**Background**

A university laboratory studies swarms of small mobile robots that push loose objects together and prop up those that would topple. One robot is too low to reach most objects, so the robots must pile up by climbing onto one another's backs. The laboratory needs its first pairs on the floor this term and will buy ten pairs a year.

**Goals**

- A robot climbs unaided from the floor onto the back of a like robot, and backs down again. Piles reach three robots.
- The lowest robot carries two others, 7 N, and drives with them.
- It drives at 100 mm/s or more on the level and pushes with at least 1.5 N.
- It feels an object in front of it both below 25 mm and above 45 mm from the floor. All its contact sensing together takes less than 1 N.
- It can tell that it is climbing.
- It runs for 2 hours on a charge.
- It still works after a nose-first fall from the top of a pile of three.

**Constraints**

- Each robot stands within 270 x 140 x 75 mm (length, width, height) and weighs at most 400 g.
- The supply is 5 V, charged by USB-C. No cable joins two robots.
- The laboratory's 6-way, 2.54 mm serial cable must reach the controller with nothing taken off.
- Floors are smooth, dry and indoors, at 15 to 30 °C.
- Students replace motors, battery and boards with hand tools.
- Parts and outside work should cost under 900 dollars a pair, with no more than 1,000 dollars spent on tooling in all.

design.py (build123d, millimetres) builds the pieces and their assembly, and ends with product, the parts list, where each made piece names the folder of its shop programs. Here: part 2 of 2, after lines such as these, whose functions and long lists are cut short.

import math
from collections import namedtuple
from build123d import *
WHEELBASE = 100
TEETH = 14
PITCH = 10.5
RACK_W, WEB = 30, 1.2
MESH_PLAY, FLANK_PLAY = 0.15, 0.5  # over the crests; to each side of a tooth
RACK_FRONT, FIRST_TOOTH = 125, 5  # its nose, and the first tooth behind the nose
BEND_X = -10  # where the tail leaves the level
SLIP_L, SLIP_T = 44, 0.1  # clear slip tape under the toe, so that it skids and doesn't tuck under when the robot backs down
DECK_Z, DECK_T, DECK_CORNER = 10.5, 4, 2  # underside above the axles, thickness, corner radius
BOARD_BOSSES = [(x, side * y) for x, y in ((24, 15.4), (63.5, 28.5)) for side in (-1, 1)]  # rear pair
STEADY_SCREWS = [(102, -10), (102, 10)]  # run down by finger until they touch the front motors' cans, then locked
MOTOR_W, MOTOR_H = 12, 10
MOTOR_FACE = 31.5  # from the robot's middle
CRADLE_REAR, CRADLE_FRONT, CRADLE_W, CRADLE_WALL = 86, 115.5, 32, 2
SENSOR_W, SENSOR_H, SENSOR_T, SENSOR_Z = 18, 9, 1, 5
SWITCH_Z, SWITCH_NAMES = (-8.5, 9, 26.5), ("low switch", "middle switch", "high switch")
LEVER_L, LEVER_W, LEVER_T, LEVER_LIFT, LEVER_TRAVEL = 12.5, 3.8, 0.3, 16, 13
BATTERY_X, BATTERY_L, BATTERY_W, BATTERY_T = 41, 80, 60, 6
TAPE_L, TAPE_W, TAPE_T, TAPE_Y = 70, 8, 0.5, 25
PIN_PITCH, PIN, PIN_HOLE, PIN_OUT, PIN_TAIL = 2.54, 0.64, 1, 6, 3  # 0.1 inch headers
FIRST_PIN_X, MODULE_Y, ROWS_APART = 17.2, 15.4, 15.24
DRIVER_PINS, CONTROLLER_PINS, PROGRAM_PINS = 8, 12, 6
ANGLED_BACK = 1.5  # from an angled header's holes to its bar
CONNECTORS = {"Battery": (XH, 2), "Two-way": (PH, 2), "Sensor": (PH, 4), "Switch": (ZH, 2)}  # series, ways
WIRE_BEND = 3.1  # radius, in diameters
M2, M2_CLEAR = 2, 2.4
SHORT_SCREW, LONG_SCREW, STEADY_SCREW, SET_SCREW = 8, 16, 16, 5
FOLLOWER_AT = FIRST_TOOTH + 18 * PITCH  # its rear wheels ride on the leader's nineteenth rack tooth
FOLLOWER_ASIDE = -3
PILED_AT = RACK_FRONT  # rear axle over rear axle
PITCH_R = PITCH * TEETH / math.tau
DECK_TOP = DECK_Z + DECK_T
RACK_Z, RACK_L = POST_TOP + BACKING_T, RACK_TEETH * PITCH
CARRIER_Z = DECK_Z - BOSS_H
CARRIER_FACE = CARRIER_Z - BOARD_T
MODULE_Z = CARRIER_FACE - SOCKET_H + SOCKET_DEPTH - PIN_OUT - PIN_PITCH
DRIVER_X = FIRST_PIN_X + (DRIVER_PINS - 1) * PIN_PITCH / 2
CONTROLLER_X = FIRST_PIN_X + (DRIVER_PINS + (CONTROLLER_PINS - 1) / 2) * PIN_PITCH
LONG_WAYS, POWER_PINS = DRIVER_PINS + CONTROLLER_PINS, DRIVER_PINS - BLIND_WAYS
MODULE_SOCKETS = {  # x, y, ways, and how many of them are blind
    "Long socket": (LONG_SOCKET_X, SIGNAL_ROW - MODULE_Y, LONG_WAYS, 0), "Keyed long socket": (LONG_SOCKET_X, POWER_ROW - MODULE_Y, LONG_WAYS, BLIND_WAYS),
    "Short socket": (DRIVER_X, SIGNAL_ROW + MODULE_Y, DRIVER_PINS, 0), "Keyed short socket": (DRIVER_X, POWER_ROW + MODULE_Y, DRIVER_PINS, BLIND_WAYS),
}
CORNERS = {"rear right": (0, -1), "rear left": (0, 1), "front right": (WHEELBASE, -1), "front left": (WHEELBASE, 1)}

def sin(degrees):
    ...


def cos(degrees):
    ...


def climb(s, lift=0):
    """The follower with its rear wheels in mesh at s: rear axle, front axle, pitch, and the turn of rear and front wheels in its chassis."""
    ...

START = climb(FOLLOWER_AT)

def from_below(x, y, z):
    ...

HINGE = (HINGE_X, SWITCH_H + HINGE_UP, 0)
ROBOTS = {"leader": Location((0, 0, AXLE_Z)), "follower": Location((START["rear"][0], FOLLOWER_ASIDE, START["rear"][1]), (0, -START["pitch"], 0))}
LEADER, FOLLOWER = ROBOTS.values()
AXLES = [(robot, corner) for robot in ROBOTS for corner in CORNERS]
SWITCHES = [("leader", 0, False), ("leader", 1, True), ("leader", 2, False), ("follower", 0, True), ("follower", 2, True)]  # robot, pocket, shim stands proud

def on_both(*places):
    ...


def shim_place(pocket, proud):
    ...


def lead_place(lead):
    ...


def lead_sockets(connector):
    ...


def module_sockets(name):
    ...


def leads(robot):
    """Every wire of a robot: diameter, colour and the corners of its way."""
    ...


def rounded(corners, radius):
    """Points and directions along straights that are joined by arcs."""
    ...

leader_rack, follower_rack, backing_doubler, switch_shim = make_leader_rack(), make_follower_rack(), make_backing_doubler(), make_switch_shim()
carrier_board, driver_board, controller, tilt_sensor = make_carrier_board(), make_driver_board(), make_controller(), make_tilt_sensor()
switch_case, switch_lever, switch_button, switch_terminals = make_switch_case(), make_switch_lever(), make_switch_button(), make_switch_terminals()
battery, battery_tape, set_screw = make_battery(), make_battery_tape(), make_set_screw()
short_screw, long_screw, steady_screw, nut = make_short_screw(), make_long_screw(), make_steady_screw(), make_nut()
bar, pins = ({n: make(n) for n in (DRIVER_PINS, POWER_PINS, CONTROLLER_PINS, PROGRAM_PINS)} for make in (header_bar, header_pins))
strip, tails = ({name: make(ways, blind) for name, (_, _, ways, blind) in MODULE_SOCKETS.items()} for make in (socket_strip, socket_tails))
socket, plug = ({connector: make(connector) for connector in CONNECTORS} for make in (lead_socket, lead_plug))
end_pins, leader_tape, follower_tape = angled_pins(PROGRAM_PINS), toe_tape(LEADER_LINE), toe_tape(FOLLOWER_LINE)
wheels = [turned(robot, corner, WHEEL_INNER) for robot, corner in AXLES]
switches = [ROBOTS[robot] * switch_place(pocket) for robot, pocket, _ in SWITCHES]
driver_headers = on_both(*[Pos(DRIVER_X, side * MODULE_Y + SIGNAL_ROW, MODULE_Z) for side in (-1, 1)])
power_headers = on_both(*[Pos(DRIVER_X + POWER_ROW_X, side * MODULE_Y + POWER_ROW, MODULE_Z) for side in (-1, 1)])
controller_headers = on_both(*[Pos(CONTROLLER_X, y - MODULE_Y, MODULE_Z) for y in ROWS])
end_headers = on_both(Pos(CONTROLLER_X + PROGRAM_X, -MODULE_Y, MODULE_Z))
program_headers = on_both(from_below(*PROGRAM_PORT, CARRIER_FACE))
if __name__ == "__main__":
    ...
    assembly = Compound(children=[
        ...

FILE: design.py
        *[place * steady_screw for place in on_both(*[Pos(x, y, MOTOR_H / 2 + STEADY_SCREW) for x, y in STEADY_SCREWS])],  # Steady screw, thread lock
        *[place * nut for place in on_both(*[Pos(x, y, DECK_Z) for x, y in STEADY_SCREWS])],  # Steady nut
        *[place * tilt_sensor for place in on_both(Location(Plane.YZ.offset(CRADLE_FRONT - SENSOR_T)) * Pos(0, SENSOR_Z))],  # Tilt sensor
        *[place * switch_case for place in switches],  # Switch case
        *[place * switch_lever for place in switches],  # Switch lever
        *[place * switch_button for place in switches],  # Switch button
        *[place * switch_terminals for place in switches],  # Switch terminals
        *[ROBOTS[robot] * shim_place(pocket, proud) * switch_shim for robot, pocket, proud in SWITCHES],  # Switch shim
        *[place * battery_tape for place in on_both(*[Pos(BATTERY_X, y, DECK_TOP) for y in (-TAPE_Y, TAPE_Y)])],  # Battery tape
        *[place * battery for place in on_both(Pos(BATTERY_X, 0, DECK_TOP + TAPE_T))],  # Battery
        *[place * carrier_board for place in on_both(from_below(0, 0, CARRIER_Z))],  # Carrier board
        *[place * short_screw for place in on_both(*[from_below(x, y, CARRIER_FACE) for x, y in BOARD_BOSSES])],  # Board screw
        *[place * strip["Long socket"] for place in module_sockets("Long socket")],  # Long socket
        *[place * tails["Long socket"] for place in module_sockets("Long socket")],  # Long socket contacts
        *[place * strip["Keyed long socket"] for place in module_sockets("Keyed long socket")],  # Keyed long socket
        *[place * tails["Keyed long socket"] for place in module_sockets("Keyed long socket")],  # Keyed long socket contacts
        *[place * strip["Short socket"] for place in module_sockets("Short socket")],  # Short socket
        *[place * tails["Short socket"] for place in module_sockets("Short socket")],  # Short socket contacts
        *[place * strip["Keyed short socket"] for place in module_sockets("Keyed short socket")],  # Keyed short socket
        *[place * tails["Keyed short socket"] for place in module_sockets("Keyed short socket")],  # Keyed short socket contacts
        *[place * driver_board for place in on_both(*[from_below(DRIVER_X, side * MODULE_Y, MODULE_Z) for side in (-1, 1)])],  # Driver board
        *[place * bar[DRIVER_PINS] for place in driver_headers],  # Driver header
        *[place * pins[DRIVER_PINS] for place in driver_headers],  # Driver header pins
        *[place * bar[POWER_PINS] for place in power_headers],  # Driver power header
        *[place * pins[POWER_PINS] for place in power_headers],  # Driver power header pins
        *[place * controller for place in on_both(from_below(CONTROLLER_X, -MODULE_Y, MODULE_Z))],  # Controller
        *[place * bar[CONTROLLER_PINS] for place in controller_headers],  # Controller header
        *[place * pins[CONTROLLER_PINS] for place in controller_headers],  # Controller header pins
        *[place * Location(Plane.YZ.offset(ANGLED_BACK)) * Pos(0, PIN_PITCH / 2) * bar[PROGRAM_PINS] for place in end_headers],  # Angled header
        *[place * end_pins for place in end_headers],  # Angled header pins
        *[place * bar[PROGRAM_PINS] for place in program_headers],  # Programming header
        *[place * pins[PROGRAM_PINS] for place in program_headers],  # Programming header pins
        *[place * socket["Battery"] for place in lead_sockets("Battery")],  # Battery socket
        *[place * plug["Battery"] for place in lead_sockets("Battery")],  # Battery plug
        *[place * socket["Two-way"] for place in lead_sockets("Two-way")],  # Two-way socket
        *[place * plug["Two-way"] for place in lead_sockets("Two-way")],  # Two-way plug
        *[place * socket["Sensor"] for place in lead_sockets("Sensor")],  # Sensor socket
        *[place * plug["Sensor"] for place in lead_sockets("Sensor")],  # Sensor plug
        *[place * socket["Switch"] for place in lead_sockets("Switch")],  # Switch socket
        *[ROBOTS[robot] * lead_place(SWITCH_NAMES[pocket]) * plug["Switch"] for robot, pocket, _ in SWITCHES],  # Switch plug
    ])

    def point(place, *at):
        return [round(v, 3) for v in (place * Pos(*at)).position]

    def way(robot, *direction):
        """A direction on a robot, in the product's frame."""
        return [round(v, 5) for v in (Rot(*ROBOTS[robot].orientation) * Pos(*direction)).position]

    def copies(piece, each, k):
        """The k-th set of so many copies."""
        return [f"{piece}-{k * each + n + 1}" for n in range(each)]

    GEARMOTOR = "GA12-N20 gear motor, 250:1, 6 V, 60 rpm, 0.4 A stalled"
    MICROSWITCH = "subminiature microswitch with lever D2F-01FL, 12.8 x 5.8, operating force 0.25 N, gold contacts 0.1 A, PCB"
    pieces = {
        "Chassis": {"folder": "chassis", "material": "PA12", "finish": "#e9e8e2 plastic"},
        "Wheel": {"folder": "wheel", "material": "resin", "finish": "#d5d3cd plastic"},
        "Tooth cap": {"folder": "tooth_cap", "material": "rubber NR", "finish": "#2c2c2e rubber"},
        "Leader rack": {"folder": "leader_rack", "material": "TPU", "finish": "#e6e3d8 rubber", "set": True},
        "Follower rack": {"folder": "follower_rack", "material": "TPU", "finish": "#e6e3d8 rubber", "set": True},
        "Leader backing": {"folder": "leader_backing", "material": "PET", "finish": "clear", "flexible": True},
        "Follower backing": {"folder": "follower_backing", "material": "PET", "finish": "clear", "flexible": True},
        "Backing doubler": {"folder": "backing_doubler", "material": "PET", "finish": "clear", "flexible": True},
        "Motor clamp": {"folder": "motor_clamp", "material": "PA12", "finish": "#e9e8e2 plastic"},
        "Motor cradle": {"folder": "motor_cradle", "material": "PA12", "finish": "#23211f plastic"},
        "Switch shim": {"folder": "switch_shim", "material": "card", "finish": "#b98a52 card"},
        "Carrier board": {"folder": "carrier_board", "material": "FR4", "finish": "green"},
        "Driver board": {"folder": "driver_board", "material": "FR4", "finish": "red"},
        "Gearbox frame": {"bought": GEARMOTOR, "material": "brass", "finish": "brass", "grams": 2.4},
        "Gear train": {"bought": GEARMOTOR, "material": "steel", "finish": "blackened steel", "grams": 0.4},
        "Motor can": {"bought": GEARMOTOR, "material": "steel", "finish": "zinc steel", "grams": 5.4},
        "Motor brush cap": {"bought": GEARMOTOR, "material": "PA6", "finish": "black plastic", "grams": 0.3},
        "Motor shaft": {"bought": GEARMOTOR, "material": "steel", "finish": "steel", "grams": 1.5},
        "Switch case": {"bought": MICROSWITCH, "material": "pbt", "finish": "black plastic", "grams": 0.43},
        "Switch lever": {"bought": MICROSWITCH, "material": "stainless steel 301", "finish": "stainless steel", "grams": 0.1},
        "Switch button": {"bought": MICROSWITCH, "material": "pbt", "finish": "#c2571a plastic", "grams": 0.02},
        "Switch terminals": {"bought": MICROSWITCH, "material": "brass", "finish": "silver-plated", "grams": 0.07},
        "Battery": {"bought": "slim lithium polymer battery pack 5 V 2 A, 9 Wh, with protection, thermistor and USB-C charger, 80 x 60 x 6", "material": "lithium cell in ABS", "finish": "#1d1d1e plastic", "grams": 58},
        "Battery tape": {"bought": "double-sided foam tape 8 x 0.5, 70 long", "material": "foam", "finish": "black rubber", "grams": 0.1},
        "Tilt sensor": {"bought": "three-axis accelerometer module LIS3DH, I2C, 3.3 V, 18 x 9", "material": "FR4", "finish": "#1b24a8 plastic", "grams": 0.5},
        "Controller": {"bought": "controller module Pro Mini, ATmega328P, 5 V, 16 MHz", "material": "FR4", "finish": "#1a2038 plastic", "grams": 2},
        "Red tracking dot": {"bought": "self-adhesive marker dot 8 mm, red", "material": "PVC", "finish": "#e0290f plastic", "grams": 0.01},
        "Green tracking dot": {"bought": "self-adhesive marker dot 8 mm, green", "material": "PVC", "finish": "#00894a plastic", "grams": 0.01},
        "Backing screw": {"bought": f"TAPPING {M2}x{SHORT_SCREW}"},
        "Board screw": {"bought": f"TAPPING {M2}x{SHORT_SCREW}"},
        "Clamp screw": {"bought": f"TAPPING {M2}x{LONG_SCREW}"},
        "Cradle screw": {"bought": f"TAPPING {M2}x{LONG_SCREW}"},
        "Steady screw, thread lock": {"bought": f"ISO7045 M2x{STEADY_SCREW}"},
        "Set screw, thread lock": {"bought": f"ISO4026 M2x{SET_SCREW}"},
        "Steady nut": {"bought": "ISO4032 M2"},
        "Hub nut": {"bought": "ISO4032 M2"},
    }
    for robot in ROBOTS:  # one tape, bent in two ways
        pieces[f"{robot.title()} toe tape"] = {"bought": f"self-adhesive polyester slip tape, clear, {RACK_W} x {SLIP_T}, {SLIP_L} long", "material": "PET", "finish": "clear", "flexible": True, "grams": 0.17}
    for name, (_, _, ways, blind) in MODULE_SOCKETS.items():
        unit = f"low-profile pin header, female, {ways} ways at 2.54 mm, 5.7 mm high, 3 A" + (", keyed by a blind end way" if blind else "")
        pieces[name] = {"bought": unit, "material": "pbt, glass-filled", "finish": "black plastic", "grams": 0.03 * ways}
        pieces[f"{name} contacts"] = {"bought": unit, "material": "phosphor bronze, gold flash", "finish": "gold", "grams": 0.01 * (ways - blind)}
    for name, ways in (("Driver header", DRIVER_PINS), ("Driver power header", POWER_PINS), ("Controller header", CONTROLLER_PINS), ("Programming header", PROGRAM_PINS)):
        unit = f"breakaway pin header strip, {ways} ways at 2.54 mm, 3 A"
        pieces[name] = {"bought": unit, "material": "pbt, glass-filled", "finish": "black plastic", "grams": 0.02 * ways}
        pieces[f"{name} pins"] = {"bought": unit, "material": "brass, gold flash", "finish": "gold", "grams": 0.04 * ways}
    unit = f"pin header 1x{PROGRAM_PINS}, 2.54 mm pitch, angled, 3 A"
    pieces["Angled header"] = {"bought": unit, "material": "pbt, glass-filled", "finish": "black plastic", "grams": 0.12}
    pieces["Angled header pins"] = {"bought": unit, "material": "brass, gold flash", "finish": "gold", "grams": 0.33}
    for name, header, housing, amps, grams in (("Battery", "B2B-XH-A", "XHP-2", 3, 0.2), ("Two-way", "B2B-PH-K", "PHR-2", 2, 0.1), ("Sensor", "B4B-PH-K", "PHR-4", 2, 0.2), ("Switch", "B2B-ZR", "ZHR-2", 1, 0.06)):
        pieces[f"{name} socket"] = {"bought": f"JST {header} connector, {CONNECTORS[name][1]} pins, {amps} A", "material": "PA6", "finish": "#efe9d8 plastic", "grams": grams}
        pieces[f"{name} plug"] = {"bought": f"JST {housing} keyed plug with crimp contacts, {amps} A", "material": "PA6", "finish": "white plastic", "grams": grams}

    # The copies on each robot's body, by piece
    EACH = {
        "Chassis": 1, "Backing doubler": 1, "Backing screw": 4, "Gearbox frame": 4, "Gear train": 4, "Motor can": 4, "Motor brush cap": 4, "Motor clamp": 4, "Clamp screw": 8,
        "Motor cradle": 1, "Cradle screw": 2, "Steady screw, thread lock": 2, "Steady nut": 2, "Tilt sensor": 1, "Battery tape": 2, "Battery": 1, "Carrier board": 1, "Board screw": 4,
        **{piece: 1 for name in MODULE_SOCKETS for piece in (name, f"{name} contacts")},
        "Driver board": 2, "Driver header": 2, "Driver header pins": 2, "Driver power header": 2, "Driver power header pins": 2,
        "Controller": 1, "Controller header": 2, "Controller header pins": 2, "Angled header": 1, "Angled header pins": 1, "Programming header": 1, "Programming header pins": 1,
        "Battery socket": 1, "Battery plug": 1, "Two-way socket": 4, "Two-way plug": 4, "Sensor socket": 1, "Sensor plug": 1, "Switch socket": 3,
    }
    own = {robot: {piece: copies(piece, each, k) for piece, each in EACH.items()} for k, robot in enumerate(ROBOTS)}
    for robot, has in own.items():
        for piece, each in (("Rack", 2), ("Toe tape", 2), ("Backing", 1)):
            has[piece] = copies(f"{robot.title()} {piece.lower()}", each, 0)
        for piece in ("Switch case", "Switch terminals", "Switch shim", "Switch plug"):
            has[piece] = [f"{piece}-{k}" for k, switch in enumerate(SWITCHES, 1) if switch[0] == robot]

    bodies = {robot: [name for names in has.values() for name in names] for robot, has in own.items()}
    joints, joins, drives, order = [], [], [], []
    dots = {("leader", "rear right"): ["Red tracking dot-1"], ("leader", "front right"): ["Green tracking dot-1"]}

    def put(robot, names, direction, travel=30):
        return {"put": names, "from": way(robot, *direction), "travel": travel}

    BELOW, ABOVE, AHEAD = (0, 0, -1), (0, 0, 1), (1, 0, 0)
    # The steady screws are only started in their nuts here, and are run down once the motors are clamped
    steps = {robot: [{"put": has["Chassis"]}, put(robot, has["Steady nut"], BELOW), put(robot, has["Steady screw, thread lock"], ABOVE)] for robot, has in own.items()}

    for k, (robot, corner) in enumerate(AXLES, 1):  # gearmotors and wheels
        x, side = CORNERS[corner]
        name, caps, stuck = f"{robot} {corner}", copies("Tooth cap", TEETH, k - 1), dots.get((robot, corner), [])
        bodies[f"{name} wheel"] = [f"Wheel-{k}", f"Motor shaft-{k}", f"Set screw, thread lock-{k}", f"Hub nut-{k}", *caps, *stuck]
        joints.append({"name": name, "type": "hinge", "on": robot, "moves": f"{name} wheel", "at": point(ROBOTS[robot], x, side * MOTOR_FACE, 0), "axis": [0, 1, 0]})
        drives.append({"joint": name, "by": [f"Gearbox frame-{k}", f"Motor shaft-{k}"], "rated": 0.045, "peak": 0.14, "speed": 300})
        joins += [[piece, f"Wheel-{k}", "glue"] for piece in caps + stuck]  # the caps by cyanoacrylate; the dots are self-adhesive
        joins.append([f"Motor clamp-{k}", f"Gearbox frame-{k}", "clamp"])
        steps[robot].append(put(robot, [f"{piece}-{k}" for piece in ("Gearbox frame", "Gear train", "Motor can", "Motor brush cap", "Motor shaft")], BELOW))

    # Each contact switch comes with its own lead and plug. The plug, 4.5 x 3.5, goes first through the pocket, 13.75 x 4.6, and the high one on through the neck's slot.
    # The leads are laid into the cradle's hook last, and come out of it again without a tool.
    for k, (robot, pocket, _) in enumerate(SWITCHES, 1):
        name = f"{robot} {SWITCH_NAMES[pocket]}"
        bodies[f"{name} lever"] = [f"Switch lever-{k}", f"Switch button-{k}"]  # the button slides in the case, and its spring returns the lever
        joints.append({"name": name, "type": "hinge", "on": robot, "moves": f"{name} lever", "at": point(switches[k - 1], *HINGE), "axis": way(robot, *ABOVE), "range": [0, LEVER_TRAVEL]})
        joins += [[f"{piece}-{k}", own[robot]["Chassis"][0], "glue"] for piece in ("Switch case", "Switch shim")]
        joins.append([f"Switch plug-{k}", own[robot]["Switch socket"][pocket], "press"])
        steps[robot] += [put(robot, [f"Switch {part}-{k}" for part in ("case", "lever", "button", "terminals")], AHEAD), put(robot, [f"Switch shim-{k}"], AHEAD)]

    for robot, has in own.items():
        (deck,), (carrier,), (cradle,), (sheet,), (module,) = (has[piece] for piece in ("Chassis", "Carrier board", "Motor cradle", "Backing", "Controller"))
        strips, contacts = [has[name][0] for name in MODULE_SOCKETS], [has[f"{name} contacts"][0] for name in MODULE_SOCKETS]
        lead_heads, lead_plugs = ([name for kind in CONNECTORS for name in has[f"{kind} {half}"]] for half in ("socket", "plug"))
        joins += [[name, carrier, "solder"] for name in contacts + lead_heads + has["Programming header pins"]] + [[a, b, "press"] for a, b in zip(contacts, strips)]
        joins += [[a, b, "press"] for kind in ("Driver", "Driver power", "Controller", "Angled", "Programming") for a, b in zip(has[f"{kind} header pins"], has[f"{kind} header"])]
        joins += [[a, b, "solder"] for kind in ("Driver", "Driver power") for a, b in zip(has[f"{kind} header pins"], has["Driver board"])]
        joins += [[name, module, "solder"] for name in has["Controller header pins"] + has["Angled header pins"]]
        for kind, sockets in (("Driver", ("Long socket", "Short socket")), ("Driver power", ("Keyed long socket", "Keyed short socket")), ("Controller", ("Long socket", "Keyed long socket"))):
            joins += [[a, *has[b], "press"] for a, b in zip(has[f"{kind} header pins"], sockets)]  # spring contacts, unplugged by hand
        joins += [[a, b, "press"] for kind in ("Battery", "Two-way", "Sensor") for a, b in zip(has[f"{kind} plug"], has[f"{kind} socket"])]
        joins += [[name, other, "glue"] for name in has["Battery tape"] for other in (deck, *has["Battery"])]  # self-adhesive, and peeled off to change the pack
        joins += [[name, sheet, "glue"] for name in has["Rack"] + has["Backing doubler"]] + [[*has["Tilt sensor"], cradle, "glue"]]

        order.append({"group": f"{robot} cradle", "steps": [{"put": [cradle]}, put(robot, has["Tilt sensor"], AHEAD)]})
        soldered = zip(strips + has["Programming header"], contacts + has["Programming header pins"])
        order.append({"group": f"{robot} carrier", "steps": [{"put": [carrier]}, *[put(robot, list(unit), BELOW) for unit in soldered], put(robot, lead_heads, BELOW)]})
        for n, board in enumerate(has["Driver board"]):
            headers = [[has[name][n], has[f"{name} pins"][n]] for name in ("Driver header", "Driver power header")]
            order.append({"group": f"{robot} driver {n + 1}", "steps": [{"put": [board]}, *[put(robot, unit, ABOVE) for unit in headers]]})
        headers = zip(has["Controller header"] + has["Angled header"], has["Controller header pins"] + has["Angled header pins"])
        order.append({"group": f"{robot} controller", "steps": [{"put": [module]}, *[put(robot, list(unit), ABOVE) for unit in headers]]})
        steps[robot] += [
            put(robot, has["Motor clamp"], BELOW), put(robot, has["Clamp screw"], BELOW),
            put(robot, [f"@{robot} cradle"], BELOW), put(robot, has["Cradle screw"], BELOW),
            put(robot, [f"@{robot} carrier"], BELOW), put(robot, has["Board screw"], BELOW),
            *[put(robot, [f"@{robot} {group}"], BELOW) for group in ("driver 1", "driver 2", "controller")],
            put(robot, has["Battery tape"], ABOVE), put(robot, has["Battery"], ABOVE), put(robot, lead_plugs, BELOW),
        ]
        for k, axle in enumerate(AXLES, 1):
            if axle[0] == robot:
                outward, place = (0, CORNERS[axle[1]][1], 0), wheels[k - 1]
                radial = [round(v, 5) for v in Plane(place).y_dir]
                dressing = put(robot, copies("Tooth cap", TEETH, k - 1) + dots.get(axle, []), outward, 15)
                order.append({"group": f"wheel {k}", "steps": [{"put": [f"Wheel-{k}"]}, dressing, put(robot, [f"Hub nut-{k}"], [-v for v in outward], 10)]})
                steps[robot] += [put(robot, [f"@wheel {k}"], outward), {"put": [f"Set screw, thread lock-{k}"], "from": radial, "travel": 8}]
        for n, (bare, tape) in enumerate(zip(has["Rack"], has["Toe tape"]), 1):  # the tape also keeps the adhesive off the toe
            joins.append([tape, bare, "glue"])
            order.append({"group": f"{robot} taped rack {n}", "steps": [{"put": [bare]}, put(robot, [tape], BELOW, 10)]})
        taped = [put(robot, [f"@{robot} taped rack {n}"], ABOVE) for n in (1, 2)]
        order.append({"group": f"{robot} back", "steps": [{"put": [sheet]}, put(robot, has["Backing doubler"], BELOW, 10), *taped]})  # it comes off again as one
        steps[robot] += [put(robot, [f"@{robot} back"], ABOVE), put(robot, has["Backing screw"], ABOVE)]
        order.append({"group": robot, "steps": steps[robot]})
    order += [{"put": ["@leader"]}, {"put": ["@follower"], "from": [-sin(START["pitch"]), 0, cos(START["pitch"])], "travel": 80}]

    # The follower is a free vehicle, and nothing but its steering keeps it on the racks. It drives up from the floor, and pitches to 35 degrees on the way while its tail bends.
    level = [x - START["front"][0] for x in (BEND_X, RACK_FRONT - FIRST_TOOTH - PITCH / 2)]
    joints.insert(0, {"name": "climb", "type": "turn-slide", "on": "leader", "moves": "follower", "at": [START["front"][0], FOLLOWER_ASIDE, START["front"][1]], "axis": [1, 0, 0], "about": [0, 1, 0],
                      "range": {"slide": level, "turn": [0, START["pitch"]]}, "lifts_off": True})

    def climbing(s):
        """The follower's front motors take up the play of their teeth, and all four bring its rear wheels to s."""
        now = climb(s, MESH_PLAY)
        taken_up = math.degrees(FLANK_PLAY / PITCH_R)
        move = {f"follower {corner}": now["turn"][x] - START["turn"][x] + taken_up * bool(x) for corner, (x, _) in CORNERS.items()}
        move["climb.turn"] = START["pitch"] - now["pitch"]  # no drive sets it: the rear wheels do, by riding on the ramp
        return {"move": {name: round(value, 3) for name, value in move.items()}, "seconds": 0.25, "steady": True}

    CLIMB_STEPS = 14
    show = [climbing(FOLLOWER_AT + (PILED_AT - FOLLOWER_AT) * (n + 1) / CLIMB_STEPS) for n in range(CLIMB_STEPS)]
    show += [{"move": {"roll": 120}, "seconds": 2}]  # the leader's four motors carry the pile forward

    product = {
        "name": "Pile-up swarm robot, a pair: one climbs the other's racks",
        "yearly": 10,
        "pieces": pieces,
        "bodies": bodies,
        "joins": joins,
        "joints": joints,
        "drives": drives,
        "followers": [{"joint": "climb.slide", "between": ["Wheel-7", "Leader rack-1"], "pushed": True}],
        "rolls": {"along": [1, 0, 0], "wheels": [[f"leader {corner}", *copies("Tooth cap", TEETH, k)] for k, corner in enumerate(CORNERS)]},
        "tools": [{"on": "Leader backing-1", "at": point(LEADER, WHEELBASE / 2, 0, RACK_Z), "payload_kg": 0.35}],
        "carries": [{"on": own[robot]["Rack"], "newtons": newtons} for robot, newtons in zip(ROBOTS, (7, 3.5))],  # in a pile of three: two robots on the leader, one on the follower
        # Each robot has its own electrics, and no cable joins the two.
        # 5 V, 2 A: battery, 24 AWG pair to J5, the only XH socket, 1.5 A resettable fuse, a MOSFET against reversal, then the main switch's MOSFET, which cuts drives and controller alike.
        # 3.3 V, 0.1 A: regulator on the carrier, for the radio, the lamp, the tilt sensor and the current monitor.
        # Right driver (TB6612FNG, 1.2 A a bridge): A to the rear motor by J6, B to the front motor by J8. Left driver: J7 and J9.
        # A driver has 8 signal pins and 7 power pins. Turned round, its eighth signal pin stands on the blind way of J2 or J4, and no pin reaches a contact.
        # Each motor takes 0.33 A stalled at 5 V, on a 28 AWG pair. There are no encoders or brakes: on the ramp the motors hold, and on the level nothing needs to.
        # Stall guard: each bridge returns through 0.22 ohm, which an ADS1015 on the I2C bus reads. A motor that takes over 0.2 A (0.08 N m) for 1 s is switched off for 5 s.
        # A jammed motor then takes 0.3 W on average and warms by 16 K; one that runs just under the limit takes 0.6 W and warms by 33 K.
        # Contact switches: a 30 AWG pair each to J11, J12 and J13, closing inputs D2 to D4 to ground. Tilt sensor: four 30 AWG wires to J10, I2C on A2 and A3.
        # The controller is programmed in place, from below, at J14 on the carrier (RX, TX and reset); the cradle leaves no room for a plug on its own angled header.
        "cables": [
            {"d": d, "finish": f"{colour} rubber", "through": [[robot, point(ROBOTS[robot], *at), way(robot, *toward)] for at, toward in rounded(corners, WIRE_BEND * d)]}
            for robot in ROBOTS for d, colour, corners in leads(robot)
        ],
        "order": order,
        "show": show,
        "spec": {"grams": 600, "volts": 5, "watts": 3.5, "run_hours": 2},
    }
